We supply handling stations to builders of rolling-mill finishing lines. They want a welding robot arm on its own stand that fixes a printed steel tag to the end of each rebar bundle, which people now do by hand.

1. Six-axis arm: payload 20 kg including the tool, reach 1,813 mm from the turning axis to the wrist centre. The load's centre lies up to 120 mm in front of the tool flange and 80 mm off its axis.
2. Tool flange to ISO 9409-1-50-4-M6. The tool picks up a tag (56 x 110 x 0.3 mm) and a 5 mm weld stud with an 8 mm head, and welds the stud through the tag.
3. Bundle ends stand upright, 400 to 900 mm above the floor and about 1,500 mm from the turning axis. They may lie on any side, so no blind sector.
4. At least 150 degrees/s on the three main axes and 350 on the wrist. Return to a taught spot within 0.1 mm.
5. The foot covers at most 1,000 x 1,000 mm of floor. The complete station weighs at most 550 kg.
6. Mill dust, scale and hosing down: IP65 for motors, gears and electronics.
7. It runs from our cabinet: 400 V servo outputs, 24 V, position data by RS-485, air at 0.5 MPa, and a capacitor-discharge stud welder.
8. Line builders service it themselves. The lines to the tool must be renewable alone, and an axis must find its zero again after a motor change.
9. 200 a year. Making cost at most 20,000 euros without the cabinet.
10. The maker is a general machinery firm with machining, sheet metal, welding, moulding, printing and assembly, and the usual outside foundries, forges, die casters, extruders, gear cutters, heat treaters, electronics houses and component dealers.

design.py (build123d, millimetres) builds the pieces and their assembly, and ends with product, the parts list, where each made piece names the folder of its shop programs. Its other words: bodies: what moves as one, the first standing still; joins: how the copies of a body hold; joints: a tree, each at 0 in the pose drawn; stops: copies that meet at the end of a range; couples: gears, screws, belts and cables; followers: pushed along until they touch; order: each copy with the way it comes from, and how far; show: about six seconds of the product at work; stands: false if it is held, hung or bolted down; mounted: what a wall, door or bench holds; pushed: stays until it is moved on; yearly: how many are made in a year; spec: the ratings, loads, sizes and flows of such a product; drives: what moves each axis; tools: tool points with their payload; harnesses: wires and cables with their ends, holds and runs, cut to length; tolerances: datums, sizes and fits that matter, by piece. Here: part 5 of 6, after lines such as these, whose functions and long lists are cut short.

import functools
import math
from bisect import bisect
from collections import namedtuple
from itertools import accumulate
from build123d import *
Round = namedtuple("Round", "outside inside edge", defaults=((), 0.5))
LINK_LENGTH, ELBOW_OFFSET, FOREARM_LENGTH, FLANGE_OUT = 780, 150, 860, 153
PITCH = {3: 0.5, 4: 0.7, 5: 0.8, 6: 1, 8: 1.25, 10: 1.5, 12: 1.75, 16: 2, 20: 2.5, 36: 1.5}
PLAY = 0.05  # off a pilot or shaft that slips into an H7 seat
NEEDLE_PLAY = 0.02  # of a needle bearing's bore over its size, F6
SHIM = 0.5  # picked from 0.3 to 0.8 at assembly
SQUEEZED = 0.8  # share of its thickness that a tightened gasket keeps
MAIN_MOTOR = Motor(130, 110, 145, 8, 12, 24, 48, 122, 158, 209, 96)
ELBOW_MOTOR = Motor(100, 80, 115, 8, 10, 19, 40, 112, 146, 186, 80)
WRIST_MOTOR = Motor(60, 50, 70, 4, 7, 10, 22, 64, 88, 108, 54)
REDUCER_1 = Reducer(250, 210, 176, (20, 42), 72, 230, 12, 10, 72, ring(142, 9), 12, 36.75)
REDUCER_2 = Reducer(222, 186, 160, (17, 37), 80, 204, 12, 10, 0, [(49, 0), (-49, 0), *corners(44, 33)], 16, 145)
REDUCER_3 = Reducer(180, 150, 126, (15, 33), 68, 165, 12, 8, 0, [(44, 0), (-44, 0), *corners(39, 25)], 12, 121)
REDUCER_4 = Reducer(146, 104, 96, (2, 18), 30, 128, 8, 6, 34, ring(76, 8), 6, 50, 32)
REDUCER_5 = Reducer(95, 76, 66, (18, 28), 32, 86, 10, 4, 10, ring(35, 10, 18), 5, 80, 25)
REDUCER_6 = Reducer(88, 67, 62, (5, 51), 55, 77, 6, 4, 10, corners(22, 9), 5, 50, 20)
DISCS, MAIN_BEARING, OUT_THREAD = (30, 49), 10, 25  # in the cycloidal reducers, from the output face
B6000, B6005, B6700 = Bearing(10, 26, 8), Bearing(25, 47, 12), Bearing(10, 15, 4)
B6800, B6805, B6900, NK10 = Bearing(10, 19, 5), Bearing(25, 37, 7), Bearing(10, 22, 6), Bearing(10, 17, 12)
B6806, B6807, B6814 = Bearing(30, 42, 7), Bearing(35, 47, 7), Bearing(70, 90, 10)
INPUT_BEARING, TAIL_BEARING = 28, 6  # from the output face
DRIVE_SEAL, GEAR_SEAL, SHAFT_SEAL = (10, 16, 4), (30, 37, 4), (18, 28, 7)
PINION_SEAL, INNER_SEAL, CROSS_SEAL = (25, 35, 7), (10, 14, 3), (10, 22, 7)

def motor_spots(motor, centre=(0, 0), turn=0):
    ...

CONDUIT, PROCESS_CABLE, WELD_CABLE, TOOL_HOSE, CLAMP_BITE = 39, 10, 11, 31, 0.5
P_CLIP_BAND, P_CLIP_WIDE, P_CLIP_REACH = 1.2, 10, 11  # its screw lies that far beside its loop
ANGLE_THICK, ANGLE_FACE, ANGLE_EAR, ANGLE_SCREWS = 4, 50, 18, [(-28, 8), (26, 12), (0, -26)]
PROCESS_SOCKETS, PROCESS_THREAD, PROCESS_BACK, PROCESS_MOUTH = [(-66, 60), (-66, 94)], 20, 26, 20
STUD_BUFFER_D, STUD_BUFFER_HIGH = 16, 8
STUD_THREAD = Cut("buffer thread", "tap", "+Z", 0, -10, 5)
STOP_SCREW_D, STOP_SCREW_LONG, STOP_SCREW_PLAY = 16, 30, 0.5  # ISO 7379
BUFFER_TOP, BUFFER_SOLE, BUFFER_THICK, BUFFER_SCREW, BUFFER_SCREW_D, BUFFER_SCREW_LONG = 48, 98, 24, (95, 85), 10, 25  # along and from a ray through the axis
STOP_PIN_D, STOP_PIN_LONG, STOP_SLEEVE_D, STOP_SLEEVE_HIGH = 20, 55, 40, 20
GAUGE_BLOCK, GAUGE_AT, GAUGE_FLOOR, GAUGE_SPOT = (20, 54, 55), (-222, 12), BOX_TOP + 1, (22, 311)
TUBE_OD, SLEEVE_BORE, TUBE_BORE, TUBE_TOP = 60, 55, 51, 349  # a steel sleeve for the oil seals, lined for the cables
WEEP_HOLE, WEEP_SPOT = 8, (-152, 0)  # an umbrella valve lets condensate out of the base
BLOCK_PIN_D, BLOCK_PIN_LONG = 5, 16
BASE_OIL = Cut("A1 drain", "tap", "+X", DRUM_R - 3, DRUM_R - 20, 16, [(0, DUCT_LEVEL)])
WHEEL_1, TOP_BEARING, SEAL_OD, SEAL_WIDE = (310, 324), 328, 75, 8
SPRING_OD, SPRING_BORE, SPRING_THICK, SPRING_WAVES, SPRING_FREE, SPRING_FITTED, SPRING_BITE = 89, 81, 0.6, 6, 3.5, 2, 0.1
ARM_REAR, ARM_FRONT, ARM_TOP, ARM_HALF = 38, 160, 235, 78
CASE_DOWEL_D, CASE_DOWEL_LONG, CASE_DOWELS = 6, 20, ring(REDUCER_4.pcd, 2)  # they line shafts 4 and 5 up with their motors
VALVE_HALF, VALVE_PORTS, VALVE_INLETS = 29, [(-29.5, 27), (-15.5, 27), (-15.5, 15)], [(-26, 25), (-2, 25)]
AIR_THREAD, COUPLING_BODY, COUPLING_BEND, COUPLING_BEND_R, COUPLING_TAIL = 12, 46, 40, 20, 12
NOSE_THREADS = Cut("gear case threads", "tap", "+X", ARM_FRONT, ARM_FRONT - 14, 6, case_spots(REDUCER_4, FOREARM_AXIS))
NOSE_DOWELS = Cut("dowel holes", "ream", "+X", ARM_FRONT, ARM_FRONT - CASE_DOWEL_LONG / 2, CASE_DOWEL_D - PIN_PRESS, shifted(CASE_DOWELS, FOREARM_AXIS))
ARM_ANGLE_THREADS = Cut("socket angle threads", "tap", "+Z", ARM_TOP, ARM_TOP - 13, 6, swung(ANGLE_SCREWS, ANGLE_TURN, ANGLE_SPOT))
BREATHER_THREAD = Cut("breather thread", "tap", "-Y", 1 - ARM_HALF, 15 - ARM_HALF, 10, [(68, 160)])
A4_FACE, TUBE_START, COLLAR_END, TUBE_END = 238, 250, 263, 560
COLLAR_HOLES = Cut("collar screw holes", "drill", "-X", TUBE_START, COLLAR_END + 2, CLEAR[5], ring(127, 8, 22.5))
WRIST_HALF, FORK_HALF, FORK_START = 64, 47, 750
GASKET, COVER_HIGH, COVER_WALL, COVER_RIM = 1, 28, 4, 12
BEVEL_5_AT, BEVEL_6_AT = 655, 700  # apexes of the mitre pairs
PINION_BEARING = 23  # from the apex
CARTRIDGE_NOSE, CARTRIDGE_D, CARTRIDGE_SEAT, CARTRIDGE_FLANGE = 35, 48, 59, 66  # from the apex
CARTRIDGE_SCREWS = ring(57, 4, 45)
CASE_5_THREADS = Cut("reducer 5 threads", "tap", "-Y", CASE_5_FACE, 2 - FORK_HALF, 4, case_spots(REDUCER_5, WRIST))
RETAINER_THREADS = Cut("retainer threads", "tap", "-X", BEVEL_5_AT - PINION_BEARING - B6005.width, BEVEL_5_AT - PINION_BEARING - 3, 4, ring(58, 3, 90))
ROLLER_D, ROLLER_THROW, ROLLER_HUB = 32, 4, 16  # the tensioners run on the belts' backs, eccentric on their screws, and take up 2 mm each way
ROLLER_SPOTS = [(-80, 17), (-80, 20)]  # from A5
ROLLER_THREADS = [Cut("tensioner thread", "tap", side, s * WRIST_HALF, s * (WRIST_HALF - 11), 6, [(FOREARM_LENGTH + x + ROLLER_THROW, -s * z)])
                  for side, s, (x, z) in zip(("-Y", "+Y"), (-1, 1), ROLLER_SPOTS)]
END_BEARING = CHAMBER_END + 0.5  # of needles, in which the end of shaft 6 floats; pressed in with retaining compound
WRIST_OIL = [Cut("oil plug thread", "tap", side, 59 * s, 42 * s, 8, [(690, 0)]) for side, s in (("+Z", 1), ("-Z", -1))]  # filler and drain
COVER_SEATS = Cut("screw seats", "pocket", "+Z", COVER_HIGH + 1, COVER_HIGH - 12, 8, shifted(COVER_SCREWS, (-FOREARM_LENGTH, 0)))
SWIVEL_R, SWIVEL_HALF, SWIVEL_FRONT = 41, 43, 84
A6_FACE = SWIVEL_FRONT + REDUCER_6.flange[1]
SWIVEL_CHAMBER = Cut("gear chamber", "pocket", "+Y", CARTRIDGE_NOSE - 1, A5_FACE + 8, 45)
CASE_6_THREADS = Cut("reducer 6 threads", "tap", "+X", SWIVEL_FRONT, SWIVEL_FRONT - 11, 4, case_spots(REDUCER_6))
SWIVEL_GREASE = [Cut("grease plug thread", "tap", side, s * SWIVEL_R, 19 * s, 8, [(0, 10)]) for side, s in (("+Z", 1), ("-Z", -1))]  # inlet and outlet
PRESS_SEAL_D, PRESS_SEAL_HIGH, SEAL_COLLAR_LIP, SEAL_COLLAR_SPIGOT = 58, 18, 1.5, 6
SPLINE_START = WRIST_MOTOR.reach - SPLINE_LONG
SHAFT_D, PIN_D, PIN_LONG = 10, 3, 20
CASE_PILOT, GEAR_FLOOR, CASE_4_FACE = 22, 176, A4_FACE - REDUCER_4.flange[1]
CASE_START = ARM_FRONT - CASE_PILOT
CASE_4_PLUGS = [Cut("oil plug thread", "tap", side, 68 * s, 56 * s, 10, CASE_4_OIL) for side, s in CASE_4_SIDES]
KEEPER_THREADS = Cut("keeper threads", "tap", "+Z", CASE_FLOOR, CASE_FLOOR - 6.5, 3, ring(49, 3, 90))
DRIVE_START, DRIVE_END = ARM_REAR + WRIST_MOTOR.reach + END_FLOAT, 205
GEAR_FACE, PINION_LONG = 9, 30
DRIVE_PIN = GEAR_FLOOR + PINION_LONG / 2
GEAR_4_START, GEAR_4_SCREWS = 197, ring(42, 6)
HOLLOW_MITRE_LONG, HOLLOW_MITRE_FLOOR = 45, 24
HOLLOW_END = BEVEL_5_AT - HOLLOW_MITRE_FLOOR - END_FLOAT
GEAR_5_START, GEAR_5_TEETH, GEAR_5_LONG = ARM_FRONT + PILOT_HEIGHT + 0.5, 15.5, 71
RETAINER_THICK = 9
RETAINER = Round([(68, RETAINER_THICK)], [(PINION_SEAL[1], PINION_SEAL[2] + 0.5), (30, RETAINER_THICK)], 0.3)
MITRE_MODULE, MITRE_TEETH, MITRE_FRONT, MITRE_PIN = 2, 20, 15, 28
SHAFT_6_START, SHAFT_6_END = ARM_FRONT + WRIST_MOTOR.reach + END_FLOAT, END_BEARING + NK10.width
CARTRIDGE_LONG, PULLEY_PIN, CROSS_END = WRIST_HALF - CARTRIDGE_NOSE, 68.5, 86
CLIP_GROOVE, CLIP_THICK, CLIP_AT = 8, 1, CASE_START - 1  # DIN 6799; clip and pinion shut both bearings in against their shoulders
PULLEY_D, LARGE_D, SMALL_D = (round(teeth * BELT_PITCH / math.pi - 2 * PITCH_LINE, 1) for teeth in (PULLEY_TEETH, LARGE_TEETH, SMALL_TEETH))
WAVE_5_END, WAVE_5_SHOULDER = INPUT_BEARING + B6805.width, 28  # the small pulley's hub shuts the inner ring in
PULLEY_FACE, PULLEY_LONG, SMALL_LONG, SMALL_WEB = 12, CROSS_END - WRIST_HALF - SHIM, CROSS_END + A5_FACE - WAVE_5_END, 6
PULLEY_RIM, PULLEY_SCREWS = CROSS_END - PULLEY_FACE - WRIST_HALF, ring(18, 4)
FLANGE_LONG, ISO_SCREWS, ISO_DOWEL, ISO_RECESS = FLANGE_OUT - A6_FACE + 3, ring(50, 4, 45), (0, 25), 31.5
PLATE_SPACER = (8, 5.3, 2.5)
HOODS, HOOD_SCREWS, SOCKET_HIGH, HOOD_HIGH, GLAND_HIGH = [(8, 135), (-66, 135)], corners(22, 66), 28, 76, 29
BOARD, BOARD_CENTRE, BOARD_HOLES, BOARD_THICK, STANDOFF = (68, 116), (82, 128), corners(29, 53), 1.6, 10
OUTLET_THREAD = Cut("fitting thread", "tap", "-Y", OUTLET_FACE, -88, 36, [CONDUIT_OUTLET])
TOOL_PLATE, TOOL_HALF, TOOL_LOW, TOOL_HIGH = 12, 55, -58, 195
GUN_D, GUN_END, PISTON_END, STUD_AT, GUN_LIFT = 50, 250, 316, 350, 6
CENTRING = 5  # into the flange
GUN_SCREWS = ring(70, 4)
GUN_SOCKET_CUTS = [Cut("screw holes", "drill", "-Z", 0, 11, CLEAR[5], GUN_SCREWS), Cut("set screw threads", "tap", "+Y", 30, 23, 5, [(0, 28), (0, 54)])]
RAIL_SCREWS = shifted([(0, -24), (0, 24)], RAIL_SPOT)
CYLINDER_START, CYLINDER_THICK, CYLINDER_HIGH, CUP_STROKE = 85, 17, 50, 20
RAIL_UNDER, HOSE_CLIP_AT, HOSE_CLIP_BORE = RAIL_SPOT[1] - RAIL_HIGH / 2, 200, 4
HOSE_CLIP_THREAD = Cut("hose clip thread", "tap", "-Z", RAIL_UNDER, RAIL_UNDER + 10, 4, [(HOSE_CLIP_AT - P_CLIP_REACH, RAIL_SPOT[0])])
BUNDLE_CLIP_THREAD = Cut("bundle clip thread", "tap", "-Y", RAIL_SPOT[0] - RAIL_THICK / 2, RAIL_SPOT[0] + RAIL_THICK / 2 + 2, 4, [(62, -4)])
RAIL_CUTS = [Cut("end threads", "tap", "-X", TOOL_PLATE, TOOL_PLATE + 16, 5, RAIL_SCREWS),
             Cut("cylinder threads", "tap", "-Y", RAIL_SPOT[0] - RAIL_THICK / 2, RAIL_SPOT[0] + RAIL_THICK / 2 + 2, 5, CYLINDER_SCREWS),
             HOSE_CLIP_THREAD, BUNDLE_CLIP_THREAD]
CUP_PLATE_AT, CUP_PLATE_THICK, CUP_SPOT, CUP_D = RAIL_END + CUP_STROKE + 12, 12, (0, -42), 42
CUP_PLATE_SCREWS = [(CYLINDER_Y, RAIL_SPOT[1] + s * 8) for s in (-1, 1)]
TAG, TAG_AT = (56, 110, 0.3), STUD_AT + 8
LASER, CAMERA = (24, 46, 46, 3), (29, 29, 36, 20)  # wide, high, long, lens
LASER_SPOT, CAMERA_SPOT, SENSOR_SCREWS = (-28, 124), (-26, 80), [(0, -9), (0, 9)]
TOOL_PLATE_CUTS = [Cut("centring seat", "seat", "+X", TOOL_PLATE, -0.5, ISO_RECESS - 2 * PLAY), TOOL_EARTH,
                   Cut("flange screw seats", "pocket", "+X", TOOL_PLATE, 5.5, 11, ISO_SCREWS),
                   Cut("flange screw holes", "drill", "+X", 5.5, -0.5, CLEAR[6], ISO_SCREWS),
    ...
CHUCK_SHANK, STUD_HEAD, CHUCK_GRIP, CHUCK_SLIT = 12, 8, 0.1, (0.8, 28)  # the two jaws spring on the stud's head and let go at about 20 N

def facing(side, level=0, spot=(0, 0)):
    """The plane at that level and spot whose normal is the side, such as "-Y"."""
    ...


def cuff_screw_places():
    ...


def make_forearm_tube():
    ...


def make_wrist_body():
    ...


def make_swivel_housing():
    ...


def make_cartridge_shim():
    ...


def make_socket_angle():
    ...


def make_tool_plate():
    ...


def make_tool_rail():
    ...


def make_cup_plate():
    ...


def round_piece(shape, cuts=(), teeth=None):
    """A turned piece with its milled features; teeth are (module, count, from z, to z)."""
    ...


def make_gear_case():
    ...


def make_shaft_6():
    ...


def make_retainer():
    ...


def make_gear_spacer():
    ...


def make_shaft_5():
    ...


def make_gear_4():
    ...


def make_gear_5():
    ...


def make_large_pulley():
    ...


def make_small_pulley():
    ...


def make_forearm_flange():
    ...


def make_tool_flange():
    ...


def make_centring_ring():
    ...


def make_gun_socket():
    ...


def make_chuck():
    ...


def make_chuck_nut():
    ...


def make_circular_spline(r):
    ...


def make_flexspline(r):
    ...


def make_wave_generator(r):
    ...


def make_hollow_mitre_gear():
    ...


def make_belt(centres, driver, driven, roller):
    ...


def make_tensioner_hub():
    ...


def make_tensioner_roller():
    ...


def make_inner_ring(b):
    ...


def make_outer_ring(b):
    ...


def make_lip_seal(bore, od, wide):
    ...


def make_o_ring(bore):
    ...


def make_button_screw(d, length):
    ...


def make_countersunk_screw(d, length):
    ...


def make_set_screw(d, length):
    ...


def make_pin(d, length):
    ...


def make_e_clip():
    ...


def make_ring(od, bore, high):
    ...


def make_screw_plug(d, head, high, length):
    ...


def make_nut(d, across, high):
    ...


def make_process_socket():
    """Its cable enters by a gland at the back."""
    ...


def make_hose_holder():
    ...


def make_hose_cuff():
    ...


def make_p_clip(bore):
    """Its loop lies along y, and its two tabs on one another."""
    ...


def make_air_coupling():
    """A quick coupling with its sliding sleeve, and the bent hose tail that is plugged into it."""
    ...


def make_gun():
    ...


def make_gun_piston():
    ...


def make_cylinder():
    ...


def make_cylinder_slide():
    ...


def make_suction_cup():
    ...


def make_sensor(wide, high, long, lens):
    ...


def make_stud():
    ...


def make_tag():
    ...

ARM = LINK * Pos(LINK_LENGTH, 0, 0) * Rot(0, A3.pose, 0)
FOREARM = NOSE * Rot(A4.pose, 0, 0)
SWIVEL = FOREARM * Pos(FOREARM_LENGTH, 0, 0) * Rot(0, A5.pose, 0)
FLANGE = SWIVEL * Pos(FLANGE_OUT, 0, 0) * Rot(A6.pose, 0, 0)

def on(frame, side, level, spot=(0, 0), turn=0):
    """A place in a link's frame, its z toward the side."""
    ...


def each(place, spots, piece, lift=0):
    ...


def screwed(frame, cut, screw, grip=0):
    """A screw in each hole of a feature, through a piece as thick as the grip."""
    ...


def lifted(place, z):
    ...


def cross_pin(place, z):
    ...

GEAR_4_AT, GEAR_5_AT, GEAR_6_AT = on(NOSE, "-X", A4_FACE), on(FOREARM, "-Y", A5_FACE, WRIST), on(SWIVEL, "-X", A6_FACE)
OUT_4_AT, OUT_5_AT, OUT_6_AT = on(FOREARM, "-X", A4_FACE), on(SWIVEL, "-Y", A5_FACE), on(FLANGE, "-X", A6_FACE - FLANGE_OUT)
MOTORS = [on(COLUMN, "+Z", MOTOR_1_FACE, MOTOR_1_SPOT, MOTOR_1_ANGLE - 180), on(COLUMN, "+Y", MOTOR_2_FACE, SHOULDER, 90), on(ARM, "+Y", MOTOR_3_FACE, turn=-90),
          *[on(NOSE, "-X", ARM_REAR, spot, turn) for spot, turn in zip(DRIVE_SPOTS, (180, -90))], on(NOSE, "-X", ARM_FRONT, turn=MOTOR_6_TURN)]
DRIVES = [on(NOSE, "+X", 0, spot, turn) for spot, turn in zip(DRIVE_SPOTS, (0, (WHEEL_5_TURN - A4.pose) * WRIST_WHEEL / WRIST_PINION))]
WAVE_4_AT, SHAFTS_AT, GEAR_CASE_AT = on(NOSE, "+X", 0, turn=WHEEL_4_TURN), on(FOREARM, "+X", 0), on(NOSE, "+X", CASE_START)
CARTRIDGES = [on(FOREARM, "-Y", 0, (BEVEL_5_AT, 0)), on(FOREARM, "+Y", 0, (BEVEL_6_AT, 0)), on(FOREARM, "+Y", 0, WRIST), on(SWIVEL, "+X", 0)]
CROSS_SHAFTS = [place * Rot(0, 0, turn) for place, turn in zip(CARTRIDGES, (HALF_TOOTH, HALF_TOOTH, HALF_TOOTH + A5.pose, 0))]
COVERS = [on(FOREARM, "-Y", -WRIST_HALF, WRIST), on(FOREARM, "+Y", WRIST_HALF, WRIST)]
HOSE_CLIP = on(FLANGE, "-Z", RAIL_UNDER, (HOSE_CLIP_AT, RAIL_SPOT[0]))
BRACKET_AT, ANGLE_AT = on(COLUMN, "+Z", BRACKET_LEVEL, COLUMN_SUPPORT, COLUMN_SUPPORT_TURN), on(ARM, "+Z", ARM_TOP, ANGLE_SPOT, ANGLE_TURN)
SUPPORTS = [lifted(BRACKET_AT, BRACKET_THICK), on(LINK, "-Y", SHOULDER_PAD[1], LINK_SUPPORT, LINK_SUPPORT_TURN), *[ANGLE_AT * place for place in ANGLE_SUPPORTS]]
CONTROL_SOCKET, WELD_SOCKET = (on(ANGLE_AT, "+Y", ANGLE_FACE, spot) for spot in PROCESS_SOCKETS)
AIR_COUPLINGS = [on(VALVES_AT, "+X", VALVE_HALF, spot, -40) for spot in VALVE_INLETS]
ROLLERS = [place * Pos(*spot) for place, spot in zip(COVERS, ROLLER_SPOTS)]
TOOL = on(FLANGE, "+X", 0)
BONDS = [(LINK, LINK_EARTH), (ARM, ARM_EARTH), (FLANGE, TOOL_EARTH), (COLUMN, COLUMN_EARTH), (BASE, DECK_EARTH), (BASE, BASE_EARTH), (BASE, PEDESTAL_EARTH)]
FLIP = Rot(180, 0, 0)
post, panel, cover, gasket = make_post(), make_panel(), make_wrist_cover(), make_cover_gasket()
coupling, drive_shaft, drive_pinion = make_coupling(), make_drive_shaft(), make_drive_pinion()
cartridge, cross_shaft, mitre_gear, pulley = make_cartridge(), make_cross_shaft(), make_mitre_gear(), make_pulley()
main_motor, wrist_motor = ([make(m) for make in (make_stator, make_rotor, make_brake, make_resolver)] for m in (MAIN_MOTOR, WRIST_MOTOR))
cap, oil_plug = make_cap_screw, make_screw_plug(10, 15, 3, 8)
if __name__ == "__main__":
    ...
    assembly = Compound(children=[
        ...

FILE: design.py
        *[place * make_air_coupling() for place in AIR_COUPLINGS],  # Air coupling
        *screwed(ARM, BREATHER_THREAD, make_screw_plug(10, 19, 8, 9)),  # Breather
        ANGLE_AT * make_socket_angle(),  # Socket angle-1
        *screwed(ARM, ARM_ANGLE_THREADS, cap(6, 14), ANGLE_THICK),  # Angle screw
        WELD_SOCKET * make_process_socket(),  # Weld socket-1
        CONTROL_SOCKET * make_process_socket(),  # Control socket-1
        *[on(place, "-Z", -ANGLE_THICK) * make_nut(PROCESS_THREAD, 24, 4) for place in (WELD_SOCKET, CONTROL_SOCKET)],  # Angle nut
        SUPPORTS[3] * make_hose_holder(),  # Arm hose holder-1
        *[s for frame, cut in BONDS for s in screwed(frame, cut, make_ring(11, 6.4, 0.7))],  # Bonding washer
        *[s for frame, cut in BONDS for s in screwed(frame, cut, cap(6, 8), 0.7)],  # Bonding screw

        *[place * wrist_motor[0] for place in MOTORS[3:]],  # Wrist stator
        *[place * wrist_motor[1] for place in (*[lifted(drive, ARM_REAR) * FLIP for drive in DRIVES], on(FOREARM, "-X", ARM_FRONT))],  # Wrist rotor
        *[place * wrist_motor[2] for place in MOTORS[3:]],  # Wrist brake
        *[place * wrist_motor[3] for place in MOTORS[3:]],  # Wrist resolver
        *[lifted(place, 0.8) * make_o_ring(WRIST_MOTOR.pilot + 2) for place in MOTORS[3:]],  # Wrist motor O-ring
        *[s for place in MOTORS[3:] for s in each(place, motor_spots(WRIST_MOTOR), cap(4, 16), WRIST_MOTOR.flange)],  # Wrist motor screw
        *[lifted(place, x + SPLINE_START) * coupling for place, x in zip((*DRIVES, SHAFTS_AT), (ARM_REAR, ARM_REAR, ARM_FRONT))],  # Coupling
        *[lifted(place, DRIVE_START) * drive_shaft for place in DRIVES],  # Drive shaft
        *[lifted(place, CLIP_AT) * make_e_clip() for place in DRIVES],  # Shaft clip
        lifted(DRIVES[0], GEAR_FLOOR + PINION_LONG) * FLIP * drive_pinion,  # Drive pinion-1
        lifted(DRIVES[1], GEAR_FLOOR) * drive_pinion,  # Drive pinion-2
        *[cross_pin(place, DRIVE_PIN) for place in DRIVES],  # Pinion pin
        *[lifted(place, GEAR_FLOOR - B6000.width) * make_inner_ring(B6000) for place in DRIVES],  # Drive bearing inner
        *[lifted(place, GEAR_FLOOR - B6000.width) * make_outer_ring(B6000) for place in DRIVES],  # Drive bearing outer
        *[lifted(place, CASE_START) * make_inner_ring(B6800) for place in DRIVES],  # Rear bearing inner
        *[lifted(place, CASE_START) * make_outer_ring(B6800) for place in DRIVES],  # Rear bearing outer
        *[lifted(place, CASE_START + B6800.width + 1) * make_lip_seal(*DRIVE_SEAL) for place in DRIVES],  # Drive seal
        GEAR_CASE_AT * make_gear_case(),  # Gear case-1
        *screwed(ARM, NOSE_DOWELS, make_pin(CASE_DOWEL_D, CASE_DOWEL_LONG), -CASE_DOWEL_LONG / 2),  # Case dowel
        *[plug for cut in CASE_4_PLUGS for plug in screwed(GEAR_CASE_AT, cut, oil_plug)],  # Oil plug
        lifted(SHAFTS_AT, GEAR_5_START) * make_gear_5(),  # Gear 5-1
        lifted(SHAFTS_AT, GEAR_FLOOR - B6806.width) * make_inner_ring(B6806),  # Gear bearing inner-1
        lifted(SHAFTS_AT, GEAR_FLOOR - B6806.width) * make_outer_ring(B6806),  # Gear bearing outer-1
        *screwed(GEAR_CASE_AT, KEEPER_THREADS, make_ring(9, 3.2, 0.8)),  # Keeper washer
        *screwed(GEAR_CASE_AT, KEEPER_THREADS, make_button_screw(3, 6), 0.8),  # Keeper screw
        lifted(GEAR_CASE_AT, CASE_PILOT + 4.5) * make_lip_seal(*GEAR_SEAL),  # Gear seal-1
        on(FOREARM, "-X", HOLLOW_END) * make_shaft_5(),  # Shaft 5-1
        lifted(SHAFTS_AT, SHAFT_6_START) * make_shaft_6(),  # Shaft 6-1
        lifted(SHAFTS_AT, BEVEL_5_AT - MITRE_FRONT) * make_gear_spacer(),  # Gear spacer-1
        lifted(WAVE_4_AT, GEAR_4_START) * make_gear_4(),  # Gear 4-1
        *each(lifted(WAVE_4_AT, GEAR_4_START) * FLIP, GEAR_4_SCREWS, cap(3, 16)),  # Gear screw
        GEAR_4_AT * make_circular_spline(REDUCER_4),  # A4 circular spline-1
        OUT_4_AT * make_flexspline(REDUCER_4),  # A4 flexspline-1

        lifted(WAVE_4_AT, A4_FACE) * FLIP * make_wave_generator(REDUCER_4),  # A4 wave generator-1
        *screwed(ARM, NOSE_THREADS, cap(6, 80), A4_FACE - 9 - ARM_FRONT),  # A4 case screw
        on(FOREARM, "+X", A4_FACE - 1.5) * make_forearm_flange(),  # Forearm flange-1
        on(FOREARM, "-X", TUBE_START) * make_lip_seal(*SHAFT_SEAL),  # Shaft seal-1
        *each(SHAFTS_AT, REDUCER_4.out_spots, cap(6, 20), TUBE_START),  # A4 output screw
        FOREARM * make_forearm_tube(),  # Forearm tube-1
        *each(SHAFTS_AT, COLLAR_HOLES.spots, cap(5, 25), COLLAR_END),  # Collar screw

        FOREARM * make_wrist_body(),  # Wrist body-1
        *[FOREARM * place * make_countersunk_screw(5, 16) for place in cuff_screw_places()],  # Cuff screw
        on(FOREARM, "-X", BEVEL_5_AT) * make_hollow_mitre_gear(),  # Hollow mitre gear-1
        on(FOREARM, "-X", BEVEL_5_AT - PINION_BEARING) * make_inner_ring(B6005),  # Pinion bearing inner-1
        on(FOREARM, "-X", BEVEL_5_AT - PINION_BEARING) * make_outer_ring(B6005),  # Pinion bearing outer-1
        on(FOREARM, "-X", BEVEL_5_AT - MITRE_FRONT) * make_inner_ring(B6700),  # Pilot bearing inner-1
        on(FOREARM, "-X", BEVEL_5_AT - MITRE_FRONT) * make_outer_ring(B6700),  # Pilot bearing outer-1
        lifted(SHAFTS_AT, BEVEL_5_AT - HOLLOW_MITRE_FLOOR + 1) * make_lip_seal(*INNER_SEAL),  # Inner seal-1
        lifted(SHAFTS_AT, END_BEARING) * round_piece(Round([(NK10.od, NK10.width)], [(NK10.bore + NEEDLE_PLAY, NK10.width)], 0.3)),  # End bearing-1
        on(FOREARM, "-X", RETAINER_THREADS.top) * make_retainer(),  # Retainer-1
        lifted(SHAFTS_AT, RETAINER_THREADS.top - RETAINER.inside[0][1]) * make_lip_seal(*PINION_SEAL),  # Pinion seal-1
        *screwed(FOREARM, RETAINER_THREADS, cap(4, 16), RETAINER_THICK),  # Retainer screw
        *[plug for frame, cuts in ((FOREARM, WRIST_OIL), (SWIVEL, SWIVEL_GREASE)) for cut in cuts for plug in screwed(frame, cut, make_set_screw(8, 8), -1)],  # Wrist plug
        *[lifted(place, CARTRIDGE_SEAT - SHIM) * make_cartridge_shim() for place in CARTRIDGES],  # Cartridge shim
        *[lifted(place, WRIST_HALF - B6000.width - 1) * FLIP * make_lip_seal(*CROSS_SEAL) for place in CARTRIDGES],  # Cross seal
        *[lifted(place, CARTRIDGE_NOSE) * cartridge for place in CARTRIDGES],  # Cartridge
        *[s for place in CARTRIDGES for s in each(place, CARTRIDGE_SCREWS, cap(4, 12), WRIST_HALF)],  # Cartridge screw
        *[lifted(place, z) * make_inner_ring(B6000) for place in CARTRIDGES for z in (CARTRIDGE_NOSE, WRIST_HALF - B6000.width)],  # Cross bearing inner
        *[lifted(place, z) * make_outer_ring(B6000) for place in CARTRIDGES for z in (CARTRIDGE_NOSE, WRIST_HALF - B6000.width)],  # Cross bearing outer
        *[lifted(place, MITRE_FRONT) * cross_shaft for place in CROSS_SHAFTS],  # Cross shaft
        *[place * mitre_gear for place in (*CROSS_SHAFTS, on(FOREARM, "-X", BEVEL_6_AT))],  # Mitre gear
        *[cross_pin(place, MITRE_PIN) for place in (*CROSS_SHAFTS, on(FOREARM, "-X", BEVEL_6_AT))],  # Mitre pin
        *[lifted(place, WRIST_HALF) * make_ring(14, SHAFT_D + 0.1, SHIM) for place in CROSS_SHAFTS],  # Pulley shim
        lifted(CROSS_SHAFTS[0], WRIST_HALF + SHIM) * make_large_pulley(),  # Large pulley-1
        *[lifted(place, WRIST_HALF + SHIM) * pulley for place in CROSS_SHAFTS[1:3]],  # Pulley
        *[cross_pin(place, PULLEY_PIN) for place in CROSS_SHAFTS],  # Drive pin
        lifted(GEAR_5_AT, WAVE_5_END) * make_small_pulley(),  # Small pulley-1
        *each(GEAR_5_AT, PULLEY_SCREWS, cap(3, 12), WAVE_5_END + SMALL_WEB),  # Pulley screw
        lifted(COVERS[0], PULLEY_RIM + 1) * make_belt(FOREARM_LENGTH - BEVEL_5_AT, LARGE_D, SMALL_D, ROLLER_SPOTS[0]),  # A5 belt-1
        lifted(COVERS[1], PULLEY_RIM + 1) * make_belt(FOREARM_LENGTH - BEVEL_6_AT, PULLEY_D, PULLEY_D, ROLLER_SPOTS[1]),  # A6 belt-1
        *[place * make_tensioner_hub() for place in ROLLERS],  # Tensioner hub
        *[place * make_tensioner_roller() for place in ROLLERS],  # Tensioner roller
        *[s for cut in ROLLER_THREADS for s in screwed(FOREARM, cut, cap(6, 25), ROLLER_HUB)],  # Tensioner screw
        *[place * gasket for place in COVERS],  # Cover gasket
        *[lifted(place, SQUEEZED * GASKET) * cover for place in COVERS],  # Wrist cover
        *[s for place in COVERS for s in each(place, COVER_SEATS.spots, cap(4, 25), SQUEEZED * GASKET + COVER_SEATS.floor)],  # Cover screw
        GEAR_5_AT * make_circular_spline(REDUCER_5),  # A5 circular spline-1
        OUT_5_AT * make_flexspline(REDUCER_5),  # A5 flexspline-1
        GEAR_5_AT * make_wave_generator(REDUCER_5),  # A5 wave generator-1
        lifted(GEAR_5_AT, INPUT_BEARING) * make_inner_ring(B6805),  # Input bearing inner-1
        lifted(GEAR_5_AT, INPUT_BEARING) * make_outer_ring(B6805),  # Input bearing outer-1
        lifted(GEAR_5_AT, TAIL_BEARING) * make_inner_ring(B6900),  # Tail bearing inner-1
        lifted(GEAR_5_AT, TAIL_BEARING) * make_outer_ring(B6900),  # Tail bearing outer-1
        *screwed(FOREARM, CASE_5_THREADS, cap(4, 12), 5),  # A5 case screw
        *[on(SWIVEL, "+Y", SWIVEL_CHAMBER.floor, spot) * cap(5, 16) for spot in REDUCER_5.out_spots],  # A5 output screw
        SWIVEL * make_swivel_housing(),  # Swivel housing-1
        lifted(CARTRIDGES[2], CARTRIDGE_NOSE) * make_inner_ring(B6807),  # Swivel bearing inner-1
        lifted(CARTRIDGES[2], CARTRIDGE_NOSE) * make_outer_ring(B6807),  # Swivel bearing outer-1
        GEAR_6_AT * make_circular_spline(REDUCER_6),  # A6 circular spline-1
        OUT_6_AT * make_flexspline(REDUCER_6),  # A6 flexspline-1
        GEAR_6_AT * make_wave_generator(REDUCER_6),  # A6 wave generator-1
        *screwed(SWIVEL, CASE_6_THREADS, cap(4, 50), A6_FACE - 10 - SWIVEL_FRONT),  # A6 case screw
        lifted(TOOL, -FLANGE_LONG) * make_tool_flange(),  # Tool flange-1
        *each(TOOL, REDUCER_6.out_spots, cap(5, 16), -10),  # A6 output screw

        *each(TOOL, [ISO_DOWEL], make_pin(6, 16), -8),  # Tool dowel
        FLANGE * make_tool_plate(),  # Tool plate-1
        lifted(TOOL, -CENTRING) * make_centring_ring(),  # Centring ring-1
        *each(TOOL, ISO_SCREWS, cap(6, 16), 5.5),  # Tool screw
        lifted(TOOL, TOOL_PLATE) * make_gun_socket(),  # Gun socket-1
        *each(TOOL, GUN_SCREWS, cap(5, 20), TOOL_PLATE + 10),  # Gun socket screw
        *screwed(lifted(TOOL, TOOL_PLATE), GUN_SOCKET_CUTS[1], make_set_screw(5, 5), -PLAY / 2),  # Gun set screw
        TOOL * make_gun(),  # Stud gun-1
        TOOL * make_gun_piston(),  # Gun piston-1
        lifted(TOOL, PISTON_END - CHUCK_SHANK) * make_chuck(),  # Chuck-1
        lifted(TOOL, PISTON_END - 12) * make_chuck_nut(),  # Chuck nut-1
        lifted(TOOL, STUD_AT) * make_stud(),  # Stud-1
        lifted(TOOL, TAG_AT) * make_tag(),  # Tag-1
        FLANGE * make_tool_rail(),  # Tool rail-1
        *[on(FLANGE, "-X", 0, spot) * cap(5, 20) for spot in RAIL_SCREWS],  # Rail screw
        FLANGE * make_hose_cuff(),  # Tool hose holder-1
        HOSE_CLIP * make_p_clip(HOSE_CLIP_BORE),  # Hose clip-1
        *[screwed(FLANGE, cut, cap(4, 10), 2 * P_CLIP_BAND)[0] for cut in (HOSE_CLIP_THREAD, BUNDLE_CLIP_THREAD)],  # Hose clip screw
        FLANGE * make_cylinder(),  # Cup cylinder-1
        FLANGE * make_cylinder_slide(),  # Cup slide-1
        *screwed(FLANGE, RAIL_CUTS[1], cap(5, 25), CYLINDER_THICK),  # Cylinder screw
        FLANGE * make_cup_plate(),  # Cup plate-1
        *each(TOOL, CUP_PLATE_SCREWS, cap(5, 20), CUP_PLATE_AT + CUP_PLATE_THICK),  # Cup plate screw
        TOOL * Pos(*CUP_SPOT, CUP_PLATE_AT + CUP_PLATE_THICK) * make_suction_cup(),  # Suction cup-1
        TOOL * Pos(*LASER_SPOT, TOOL_PLATE) * make_sensor(*LASER),  # Laser sensor-1
        TOOL * Pos(*CAMERA_SPOT, TOOL_PLATE) * make_sensor(*CAMERA),  # Camera-1
        *[on(FLANGE, "-X", 0, spot) * cap(4, 20) for spot in TOOL_PLATE_CUTS[-1].spots],  # Sensor screw
    ])


# ---------------------------------------------------------------- product

def point(place, x=0, y=0, z=0):
    return [round(v, 3) for v in (place * Pos(x, y, z)).position]


def way(place, side="+Z"):
    return [round(v, 6) for v in (place * Pos(facing(side).z_dir)).position - place.position]


def copies(name, count=1, first=1):
    return [f"{name}-{k}" for k in range(first, first + count)]


def made(name, material, finish, **more):
    return {name: {"folder": name.lower().replace(" ", "_"), "material": material, "finish": finish, **more}}


def bought(name, kind, finish="steel", grams=None, **more):
    return {name: {"bought": kind, "finish": finish, **({"grams": grams} if grams else {}), **more}}


def threads(d, start, end, spots=((0, 0),), male=False, pitch=None, axis="Z"):
    return [{"male": male, "d": d, "pitch": pitch or PITCH[d], "from": list(facing("+" + axis, start, s).origin), "to": list(facing("+" + axis, end, s).origin)} for s in spots]


def motor_pieces(name, m, rating, grams):
    kind = f"AC servo motor 400 V {rating} with brake and resolver"
    tapped = {} if m == WRIST_MOTOR else {"threads": threads(8, 1 - m.reach, 24 - m.reach)}
    return {**bought(f"{name} stator", kind, MOTOR_BLACK, 0.6 * grams), **bought(f"{name} rotor", kind, "steel", 0.22 * grams, **tapped),
            **bought(f"{name} brake", kind, MOTOR_BLACK, 0.13 * grams), **bought(f"{name} resolver", kind, MOTOR_BLACK, 0.05 * grams),
            **bought(f"{name} motor O-ring", f"ORING {m.pilot + 2}x2", "black rubber")}


def cycloid_pieces(axis, r, grams, paint):
    kind = f"cycloidal reducer {r.od} mm, {r.ratio}:1"
    hollow = {**bought("A1 double gear", kind, grams=1900), **bought("Carrier bearing inner", kind, grams=35), **bought("Carrier bearing outer", kind, grams=100)}
    gear = hollow if r.bore else bought(f"{axis} input gear", kind, "steel", 300)
    return {**bought(f"{axis} pin housing", kind, paint, 0.3 * grams), **bought(f"{axis} output seal", kind, "black rubber", 40, material="rubber FKM"),
            **bought(f"{axis} main bearing", kind, "steel", 0.04 * grams), **bought(f"{axis} cycloid disc", kind, "steel", 0.06 * grams),
            **bought(f"{axis} carrier", kind, "steel", 0.45 * grams, threads=threads(r.out_thread, 0, OUT_THREAD, r.out_spots)),
            **bought(f"{axis} crank", kind, "steel", 0.014 * grams), **bought(f"{axis} O-ring", f"ORING {r.pilot - 4}x2", "black rubber"), **gear}


def wave_pieces(axis, r, form, grams, paint):
    kind = f"strain wave reducer size {r.size}, {r.ratio}:1, {form} with crossed roller bearing"
    end = A4_FACE - GEAR_4_START - GEAR_FACE
    tapped = {"A4": {"threads": threads(3, end, end - 9, GEAR_4_SCREWS)}, "A5": {"threads": threads(3, WAVE_5_END, WAVE_5_END - 8, PULLEY_SCREWS)}}.get(axis, {})
    bearings = {"Input": 22, "Tail": 10} if r == REDUCER_5 else {}
    return {**{f"{name} bearing {part}": {"bought": kind, "finish": "steel", "grams": share * mass} for name, mass in bearings.items() for part, share in RING_SHARES},
            **bought(f"{axis} circular spline", kind, paint, 0.55 * grams), **bought(f"{axis} wave generator", kind, "steel", 0.17 * grams, **tapped),
            **bought(f"{axis} flexspline", kind, "steel", 0.28 * grams, threads=threads(r.out_thread, 0, 11, r.out_spots))}


def motor(name, k):
    """The parts of a motor that stand still."""
    return [f"{name} {part}-{k}" for part in ("stator", "brake", "resolver")]


def motor_fixed(name, k):
    return [*motor(name, k), f"{name} motor O-ring-{k}", *copies(f"{name} motor screw", 4, 4 * k - 3)]


def case(axis):
    return [f"{axis} pin housing-1", f"{axis} output seal-1", *copies(f"{axis} main bearing", 2)]


def carrier(axis):
    return [f"{axis} carrier-1", *copies(f"{axis} cycloid disc", 2), *copies(f"{axis} crank", 2)]


def wave_unit(axis):
    return [f"{axis} {part}-1" for part in ("circular spline", "flexspline", "wave generator")]


def rings(name, k=1):
    return [f"{name} bearing inner-{k}", f"{name} bearing outer-{k}"]


def holder_screws(k):
    return [*copies("Holder washer", 2, 2 * k - 1), *copies("Holder screw", 2, 2 * k - 1)]


def cartridge_fixed(k):
    return [f"Cartridge-{k}", f"Cartridge shim-{k}", f"Cross seal-{k}", *copies("Cross bearing outer", 2, 2 * k - 1), *copies("Cartridge screw", 4, 4 * k - 3)]


def cartridge_turning(k):
    return [f"Cross shaft-{k}", f"Mitre gear-{k}", f"Mitre pin-{k}", *copies("Cross bearing inner", 2, 2 * k - 1)]


def drive_train(k):
    return [f"{name}-{k}" for name in ("Wrist rotor", "Coupling", "Drive shaft", "Drive pinion", "Pinion pin", "Drive bearing inner", "Rear bearing inner", "Shaft clip")]


def seated(name, k, journal, housing=None):
    """A bearing's press fits; without one in the housing its outer ring floats."""
    return [[ring_, seat, "press"] for ring_, seat in zip(rings(name, k), (journal, housing)) if seat]


def hinge(name, parent, place, side="+Z", moves=None, axis=None):
    limits = {"range": [axis.low - axis.pose, axis.high - axis.pose]} if axis else {}
    return {"name": name, "type": "hinge", "on": parent, "moves": moves or name, "at": point(place), "axis": way(place, side), **limits}


def put(place, side, travel, *items):
    """A step for each item, a copy or a list of copies, all from the same side."""
    return [{"put": item if isinstance(item, list) else [item], "from": way(place, side), "travel": travel} for item in items]


def group(name, first, *steps):
    return [{"group": name, "steps": [{"put": first if isinstance(first, list) else [first]}, *[s for step in steps for s in step]]}]


def fit_motor(name, k, place, *on_shaft):
    return [*group(f"{name} motor {k}", [*motor(name, k), f"{name} rotor-{k}"], put(place, "-Z", 120, f"{name} motor O-ring-{k}", *on_shaft)),
            *put(place, "+Z", 300, f"@{name} motor {k}", copies(f"{name} motor screw", 4, 4 * k - 3))]


def fit_cycloid(axis, place):
    centre = rings("Carrier") if axis == "A1" else []
    return [*group(f"{axis} reducer", case(axis) + carrier(axis) + centre, put(place, "+Z", 100, f"{axis} O-ring-1")),
            *put(place, "-Z", 200, f"@{axis} reducer", copies(f"{axis} case screw", 12))]


def fit_cartridge(k, hub):
    """The wave generator of A6 lies in a recess, so it is pinned on before its cartridge goes in."""
    place = CROSS_SHAFTS[k - 1]
    geared = group(f"cross shaft {k}", f"Cross shaft-{k}", put(place, "-Z", 40, f"Mitre gear-{k}"), put(place, "+X", 40, f"Mitre pin-{k}"))
    pinned, on_nose = put(place, "+Z", 60, f"Pulley shim-{k}", hub) + put(place, "+X", 50, f"Drive pin-{k}"), [rings("Swivel")] if k == 3 else []
    before, after = (pinned, []) if k == 4 else ([], pinned)
    return [*group(f"bevel {k}", f"Cartridge-{k}", geared, put(place, "-Z", 80, f"Cartridge shim-{k}", *on_nose, rings("Cross", 2 * k - 1), f"@cross shaft {k}"),
                   put(place, "+Z", 80, f"Cross seal-{k}", rings("Cross", 2 * k)), before),
            *put(place, "+Z", 120, f"@bevel {k}", copies("Cartridge screw", 4, 4 * k - 3)),
            *after]


def fit_support(k, copy):
    return put(SUPPORTS[k - 1], "+Z", 80, copy, copies("Holder washer", 2, 2 * k - 1), copies("Holder screw", 2, 2 * k - 1))


def fit_belt(k):
    """The roller goes in beside the slack belt, and is then set against its back."""
    place = COVERS[k - 1]
    path = [[length * v for v in way(place, side)] for side, length in (("+Y", 3), ("+Z", 60))]
    return [*put(place, "+Z", 60, f"A{k + 4} belt-1"), {"put": [f"Tensioner hub-{k}", f"Tensioner roller-{k}"], "path": path},
            *put(place, "+Z", 60, f"Tensioner screw-{k}", f"Cover gasket-{k}", f"Wrist cover-{k}", copies("Cover screw", 8, 8 * k - 7))]


ORANGE, BLACK, MOTOR_BLACK, DARK = "#e58a4e paint", "#1d1d1f paint", "#24262b paint", "#2c2e31 paint"
STEEL, CAST_ALU, ALU, GEAR_STEEL = "mild steel S235", "aluminium A356", "aluminium 6061-T6", "alloy steel 42CrMo4"
IRON, SHAFT_STEEL, BRASS, ACETAL, RUBBER = "cast iron", "steel C45", "brass C360", "acetal (POM)", "rubber NBR"
TOUGH_STEEL, SHIM_STEEL, FOAM = "structural steel S355", "steel DC01", "foam"
CAP_SCREWS = {
    "Foot bolt": "M20x55", "Socket screw": "M4x10", "Earth bolt": "M8x16", "Board screw": "M3x6", "Tie bar screw": "M4x10", "A1 case screw": "M10x40",
    "A1 carrier screw": "M12x45", "Cable tube screw": "M5x16", "Main motor screw": "M8x25", "Pinion screw": "M8x20", "Cable box screw": "M6x16",
    "Lid screw": "M5x12", "Bracket screw": "M6x16", "A2 input screw": "M8x45", "A2 case screw": "M10x40",
    "A2 carrier screw": "M16x45", "A3 input screw": "M8x75", "A3 case screw": "M8x35", "A3 carrier screw": "M12x35", "Elbow motor screw": "M8x25",
    "Valve screw": "M5x18", "Holder screw": "M5x14", "Wrist motor screw": "M4x16", "Gear screw": "M3x16", "A4 case screw": "M6x80", "A4 output screw": "M6x20",
    "Collar screw": "M5x25", "Retainer screw": "M4x16", "Cartridge screw": "M4x12", "Cover screw": "M4x25", "A5 case screw": "M4x12", "A5 output screw": "M5x16",
    "A6 case screw": "M4x50", "A6 output screw": "M5x16", "Tool screw": "M6x16", "Gun socket screw": "M5x20", "Rail screw": "M5x20", "Cylinder screw": "M5x25",
    "Angle screw": "M6x14", "Gauge block screw": "M5x50", "Cup plate screw": "M5x20", "Sensor screw": "M4x20", "Tensioner screw": "M6x25", "Bonding screw": "M6x8", "Pulley screw": "M3x12",
    "Hose clip screw": "M4x10", "Cable clip screw": "M4x10"}
PAINTED_SCREWS = ("A2 case screw", "A2 carrier screw", "Collar screw", "Lid screw")
BEARINGS = {"Centre": ("ball bearing 6814, 70 x 90 x 10", 135), "Drive": ("BEARING 6000", 19), "Cross": ("sealed ball bearing 6000, 10 x 26 x 8", 19), "Pinion": ("BEARING 6005", 80),
            "Gear": ("ball bearing 6806, 30 x 42 x 7", 26), "Pilot": ("ball bearing 6700 MC5, 10 x 15 x 4", 2), "Swivel": ("sealed ball bearing 6807, 35 x 47 x 7", 30),
            "Rear": ("sealed ball bearing 6800, 10 x 19 x 5", 5)}
RING_SHARES = (("inner", 0.25), ("outer", 0.75))
SEALS = {"Carrier": ((TUBE_OD, REDUCER_1.bore, SEAL_WIDE), 17), "Tube": ((TUBE_OD, SEAL_OD, SEAL_WIDE), 20), "Shaft": (SHAFT_SEAL, 5), "Drive": (DRIVE_SEAL, 1),
         "Gear": (GEAR_SEAL, 3), "Pinion": (PINION_SEAL, 6), "Inner": (INNER_SEAL, 0.5), "Cross": (CROSS_SEAL, 3)}
GUN, CYLINDER = "capacitor discharge stud welding head with lift solenoid and plunge spring", "twin-rod air cylinder 12 x 20, 0.5 MPa"
TENSIONER = f"flanged belt tension roller {ROLLER_D} x 10, with sealed ball bearing on an eccentric"

PIECES = {
    **made("Pedestal foot", STEEL, DARK), **made("Pedestal top", STEEL, DARK), **made("Post", STEEL, "#55585c paint"), **made("Panel", STEEL, DARK),
    **made("Base", IRON, BLACK), **made("Connector plate", STEEL, BLACK), **made("Plate gasket", FOAM, "black rubber"), **made("Socket angle", STEEL, BLACK),
    **made("Gauge block", STEEL, BLACK), **made("Tie bar", STEEL, "zinc steel"), **made("Resolver board", "FR4", "green plastic"), **made("Cable tube", ACETAL, "white plastic"),
    **made("Column", IRON, ORANGE), **made("Motor pinion", GEAR_STEEL, "steel"), **made("Cable box", CAST_ALU, ORANGE),
    **made("Cable box lid", STEEL, ORANGE), **made("Conduit bracket", STEEL, ORANGE),
    **made("Buffer", RUBBER, "#8a8c92 plastic"),  # 90 Shore A
    **made("Link arm", CAST_ALU, ORANGE), **made("Arm housing", CAST_ALU, ORANGE), **made("Hand cover", STEEL, ORANGE), **made("Gear case", ALU, ORANGE),
    **made("Coupling", GEAR_STEEL, "steel"), **made("Drive shaft", SHAFT_STEEL, "steel"), **made("Drive pinion", GEAR_STEEL, "steel"),
    **made("Gear 4", GEAR_STEEL, "steel"), **made("Gear 5", GEAR_STEEL, "steel"), **made("Shaft 5", SHAFT_STEEL, "steel"), **made("Shaft 6", SHAFT_STEEL, "steel"),
    **made("Forearm flange", ALU, ORANGE), **made("Forearm tube", CAST_ALU, ORANGE), **made("Wrist body", CAST_ALU, ORANGE),
    **made("Cartridge", ALU, "aluminium"), **made("Cross shaft", SHAFT_STEEL, "steel"), **made("Pulley", ALU, "aluminium"),
    **made("Cover gasket", RUBBER, "black rubber"), **made("Wrist cover", CAST_ALU, ORANGE), **made("Swivel housing", CAST_ALU, BLACK),
    **made("Tool flange", GEAR_STEEL, "blackened steel"), **made("Tool plate", ALU, "aluminium"), **made("Gun socket", ALU, BLACK),
    **made("Tool rail", ALU, BLACK), **made("Cup plate", ALU, "#b08a6e paint"), **made("Chuck", BRASS, "brass"),
    **made("Hand gasket", RUBBER, "black rubber"), **made("Gear spacer", SHAFT_STEEL, "blackened steel"), **made("Centring ring", SHAFT_STEEL, "blackened steel"),
    **made("Bottom plate", STEEL, BLACK), **made("Bottom gasket", RUBBER, "black rubber"), **made("Drag stop", TOUGH_STEEL, "zinc steel"),
    **made("Seal sleeve", SHAFT_STEEL, "steel"), **made("Seal collar", SHAFT_STEEL, "blackened steel"),
    **made("Retainer", ALU, "aluminium"), **made("Cartridge shim", SHIM_STEEL, "steel"), **made("Large pulley", ALU, "aluminium"), **made("Small pulley", ALU, "aluminium"),

    **motor_pieces("Main", MAIN_MOTOR, "3 kW, 11 N m", 12500), **motor_pieces("Elbow", ELBOW_MOTOR, "1.5 kW, 5 N m", 6500),
    **motor_pieces("Wrist", WRIST_MOTOR, "400 W, 1.3 N m", 1600),
    **cycloid_pieces("A1", REDUCER_1, 17500, "steel"), **cycloid_pieces("A2", REDUCER_2, 14000, ORANGE),
    **cycloid_pieces("A3", REDUCER_3, 8600, ORANGE),
    **wave_pieces("A4", REDUCER_4, "hollow type", 2700, ORANGE), **wave_pieces("A6", REDUCER_6, "cup type", 1400, BLACK),
    **wave_pieces("A5", REDUCER_5, "input shaft in sealed 6805 and 6900 ball bearings, output", 1200, "steel"),
    **{name: {"bought": "ISO4762 " + size, "finish": ORANGE if name in PAINTED_SCREWS else "blackened steel"} for name, size in CAP_SCREWS.items()},
    **{f"{name} bearing {part}": {"bought": kind, "finish": "steel", "grams": share * grams}
       for name, (kind, grams) in BEARINGS.items() for part, share in RING_SHARES},
    **{name: {"bought": f"ISO2338 {PIN_D}x{PIN_LONG}"} for name in ("Pinion pin", "Mitre pin", "Drive pin")},
    **bought("Gauge block pin", f"ISO2338 {BLOCK_PIN_D}x{BLOCK_PIN_LONG}"), **bought("Case dowel", f"ISO2338 {CASE_DOWEL_D}x{CASE_DOWEL_LONG}"),
    **bought("Plate spacer", "spacer ring {1} x {0} x {2}".format(*PLATE_SPACER), grams=0.6), **bought("Sealing washer", "bonded sealing washer M3", "blackened steel", 0.2),
    **bought("Wave spring", f"wave spring washer {SPRING_BORE} x {SPRING_OD} x {SPRING_THICK}, {SPRING_FREE} high when free", grams=5, material="spring steel", flexible=True),
    **bought("Drain plug", "magnetic socket pipe plug M16, sealant coated", "blackened steel", 15, threads=threads(BASE_OIL.d, 0, -12, male=True)),
    **bought("Weep valve", f"umbrella drain valve for a hole of {WEEP_HOLE}", "black rubber", 0.5, material="silicone"),
    **bought("Locating pin", "ISO2338 10x30"), **bought("Tool dowel", "ISO2338 6x16"), **bought("Earth nut", "ISO4032 M8"),
    **bought("Standoff", f"hexagon spacer M3 x {STANDOFF}, tapped through", "brass", 1.7, threads=threads(3, 0, STANDOFF)), **bought("Standoff screw", "ISO7380 M3x12"),
    **bought("A2 carrier washer", "hardened washer 17 x 28 x 2.5", ORANGE, 7.6), **bought("A3 carrier washer", "hardened washer 13 x 22 x 2", grams=3.9),
    **bought("Holder washer", "ISO7089 M5"), **bought("Bonding washer", "serrated lock washer 6.4 x 11", grams=0.4),
    **bought("Tensioner hub", TENSIONER, grams=40), **bought("Tensioner roller", TENSIONER, "aluminium", 40),
    **{f"{name} seal": {"bought": "radial shaft seal {} x {} x {}".format(*size), "finish": "black rubber", "grams": grams, "material": "rubber FKM"}
       for name, (size, grams) in SEALS.items()},
    **bought("Bottom screw", "ISO7380 M5x12"), **bought("Keeper screw", "ISO7380 M3x6"), **bought("Deck plug", "ISO4026 M8x8"), **bought("Wrist plug", "ISO4026 M8x8"),
    **bought("Plate screw", "ISO7380 M5x16"), **bought("Hand cover screw", "ISO7380 M4x12"), **bought("Blanking screw", "ISO7380 M8x8", ORANGE),
    **bought("Cuff screw", "ISO10642 M5x16", "blackened steel"), **bought("Gun set screw", "ISO4026 M5x5"),
    **bought("Foot washer", "ISO7089 M20"), **bought("Earth lock washer", "serrated lock washer 8.4 x 15", grams=0.8),
    **bought("Pinion washer", "hardened end washer 8.4 x 30 x 4", grams=20), **bought("Keeper washer", "washer 3.2 x 9 x 0.8", grams=0.4),
    **bought("Lid washer", "serrated lock washer 5.3 x 10", grams=0.3), **bought("Pulley shim", f"shim ring 10 x 14 x {SHIM}", grams=0.3),
    **bought("Oil plug", "magnetic screw plug M10 with seal", ORANGE, 9, threads=threads(10, 0, -8, male=True)),
    **bought("Zeroing gauge", "mastering gauge cartridge M8", "steel", 18, threads=threads(8, 0, -GAUGE_BLOCK[0], male=True)),
    **bought("Buffer screw", f"socket shoulder screw {BUFFER_SCREW_D} x {BUFFER_SCREW_LONG}, M8", "blackened steel", 30,
             threads=threads(8, -BUFFER_SCREW_LONG, -BUFFER_SCREW_LONG - 13, male=True)),
    **bought("Stud buffer", f"polyurethane buffer {STUD_BUFFER_D} x {STUD_BUFFER_HIGH} on an M5 stud", "grey plastic", 5, threads=threads(STUD_THREAD.d, 0, -8, male=True)),
    **bought("Stop sleeve", f"polyurethane spring tube {STOP_SLEEVE_D} x {STOP_PIN_D} x {STOP_SLEEVE_HIGH}", "#c9773f plastic", 23, material="TPU"),
    **bought("Stop pin", f"hardened dowel pin {STOP_PIN_D} x {STOP_PIN_LONG}, ISO 8734", "blackened steel", 135),
    **bought("Stop screw", f"socket shoulder screw {STOP_SCREW_D} x {STOP_SCREW_LONG}, M12", "blackened steel", 95,
             threads=threads(12, -STOP_SCREW_LONG, -STOP_SCREW_LONG - 18, male=True)),
    **bought("Press seal", f"split rubber press seal {PRESS_SEAL_D} x 36", "black rubber", 90, material="rubber EPDM"),
    **bought("Harness bushing", "resin-potted line bushing 36 x 32, IP68 between the cores", "black plastic", 25),
    **bought("Lead bushing", "resin-potted line bushing 16 x 16, IP68 between the cores", "black plastic", 4),
    **bought("End bearing", "needle roller bearing NK 10/12, 10 x 17 x 12", grams=10),
    **bought("Mitre gear", "hardened mitre gear, module 2, 20 teeth, bore 10", grams=85),
    **bought("Hollow mitre gear", "hardened mitre gear, module 2, 20 teeth, splined bore 16", grams=100),
    **bought("A5 belt", "toothed belt HTD 580-5M-9", "black rubber", 20, material="rubber CR"),
    **bought("A6 belt", "toothed belt HTD 465-5M-9", "black rubber", 17, material="rubber CR"),
    **bought("Panel socket", "heavy-duty bulkhead housing with flange gasket and 24-way insert, 500 V 16 A", "#8d9094 paint", 380),
    **bought("Hood", "heavy-duty hood, top entry M32, with 24-way insert", "#8d9094 paint", 420, threads=threads(32, HOOD_HIGH, HOOD_HIGH - 10, pitch=1.5)),
    **bought("Gland", "metal cable gland M32", "steel", 90, threads=threads(32, 0, -9, male=True, pitch=1.5)),
    **bought("Weld socket", "insulated single-pole panel socket for 25 mm2, 150 A, IP67", "black plastic", 70, threads=threads(PROCESS_THREAD, 0, -12, male=True, pitch=1.5)),
    **bought("Control socket", "circular panel socket with cable gland, 12-way, IP67", "steel", 60, threads=threads(PROCESS_THREAD, 0, -12, male=True, pitch=1.5)),
    **bought("Angle nut", "lock nut M20 x 1.5", "steel", 6, threads=threads(PROCESS_THREAD, 0, 4, pitch=1.5)),
    **bought("Data socket", "circular panel socket with O-ring, 8-way", "steel", 30, threads=threads(16, 0, -12, male=True, pitch=1.5)),
    **bought("Data plug", "angled circular plug, 8-way", "black plastic", 70),

    **bought("Blind cap", "blind plug M16 with O-ring", "steel", 30, threads=threads(16, 0, -10, male=True, pitch=1.5)),
    **bought("Air inlet", "bulkhead push-in fitting M12 with O-ring, for 6 mm hose", "#5a62a8 plastic", 20, threads=threads(12, 0, -16, male=True, pitch=1)),
    **bought("Inlet nut", "lock nut M12 x 1", "steel", 2, threads=threads(12, 0, 3, pitch=1)),
    **bought("Socket nut", "lock nut M16 x 1.5", "steel", 3, threads=threads(16, 0, 3, pitch=1.5)),
    **bought("Locking clip", "spring locking clip for heavy-duty housings", "#8d9094 paint", 35), **bought("Shaft clip", f"DIN6799 {CLIP_GROOVE}"),
    **bought("Conduit fitting", "conduit fitting M36 x 1.5", "black plastic", 10, material="PA6", threads=threads(OUTLET_THREAD.d, 9, 0, male=True)),
    **bought("Grommet", "split grommet 26 x 16", "black rubber", 5, material=RUBBER),
    **bought("Conduit support", "hinged conduit support NW 29 with trumpet sleeve", "black plastic", 35, material="PA6"),
    **bought("Arm hose holder", "conduit support NW 23 with tilting trumpet sleeve", "black plastic", 40, material="PA6"),
    **bought("Tool hose holder", "conduit end sleeve NW 23 with side flange, green", "#1f7a62 plastic", 45, material="PA6"),
    **bought("Hose clip", "P-clip 4, 10 wide", "black plastic", 1, material="PA6"), **bought("Cable clip", "P-clip 10, 10 wide", "black plastic", 1, material="PA6"),
    **bought("Weld cable clip", f"P-clip {WELD_CABLE}, 10 wide", "black plastic", 1, material="PA6"),
    **bought("Valve block", "valve block 24 V 2 W with 5/2 valve and vacuum ejector", "#d9b85c plastic", 220,
             threads=threads(AIR_THREAD, VALVE_HALF, VALVE_HALF - 10, VALVE_INLETS, pitch=1.5, axis="X")),
    **bought("Air coupling", "nickel-plated quick coupling M12 x 1.5 with a swivelling bent tail for 6 mm hose", "chrome", 85,
             threads=threads(AIR_THREAD, 0, -8, male=True, pitch=1.5)),
    **bought("Breather", "stainless membrane vent plug M10, IP67", "chrome", 18, threads=threads(10, 0, -9, male=True)),
    **bought("Stud gun", GUN, "#4a4640 paint", 1500), **bought("Gun piston", GUN, "copper", 200, threads=threads(20, PISTON_END, PISTON_END - 14, male=True, pitch=1.5)),
    **bought("Chuck nut", "union nut M20 x 1.5", "brass", 35, threads=threads(20, 0, 12, pitch=1.5)),
    **bought("Cup cylinder", CYLINDER, "aluminium", 260),
    **bought("Cup slide", CYLINDER, "aluminium", 70, threads=threads(5, CUP_PLATE_AT, CUP_PLATE_AT - 10, CUP_PLATE_SCREWS, axis="X")),
    **bought("Suction cup", f"bellows suction cup {CUP_D} on an M8 stem", "#3f62c4 plastic", 45, threads=threads(8, 0, -CUP_PLATE_THICK - 1, male=True)),
    **bought("Laser sensor", "laser range sensor 24 V 2 W", "#8fb59c paint", 90, threads=threads(4, 0, 10, SENSOR_SCREWS)),
    **bought("Camera", "code reading camera 24 V 3 W", "#b9795a paint", 80, threads=threads(4, 0, 10, SENSOR_SCREWS)),
    **bought("Stud", "weld stud 5 x 12 with head and ignition pip", "copper", 5, prop=True), **bought("Tag", "printed steel tag", "#cfc6b0 paint", 14, prop=True),
}

BODIES = {
    "base": ["Base-1"],
    "column": ["Column-1", *case("A1"), "A1 O-ring-1", *copies("A1 case screw", 12), "Centre bearing outer-1", "Tube seal-1", *motor_fixed("Main", 1),
               *motor_fixed("Main", 2), *copies("Oil plug", 3), "Cable box-1", *copies("Cable box screw", 3), "Conduit fitting-1", "Cable box lid-1",
               *copies("Lid screw", 6), "Conduit bracket-1", *copies("Bracket screw", 2), "Conduit support-1", *holder_screws(1), *copies("Buffer", 2), *copies("Buffer screw", 2),
               *case("A2"), "A2 O-ring-1", *copies("A2 case screw", 12), *copies("Stud buffer", 2), "Seal collar-1", "Press seal-1", *copies("Lid washer", 6),
               "Bonding washer-4", "Bonding screw-4", "Wave spring-1", "Harness bushing-1"],
    "drag stop": ["Drag stop-1"],
    "link arm": ["Link arm-1", *carrier("A2"), *carrier("A3"), *copies("A2 carrier screw", 6), *copies("A3 carrier screw", 6),
                 *copies("A2 carrier washer", 6), *copies("A3 carrier washer", 6), *copies("Blanking screw", 4), "Conduit support-2", *holder_screws(2), "Bonding washer-1", "Bonding screw-1"],
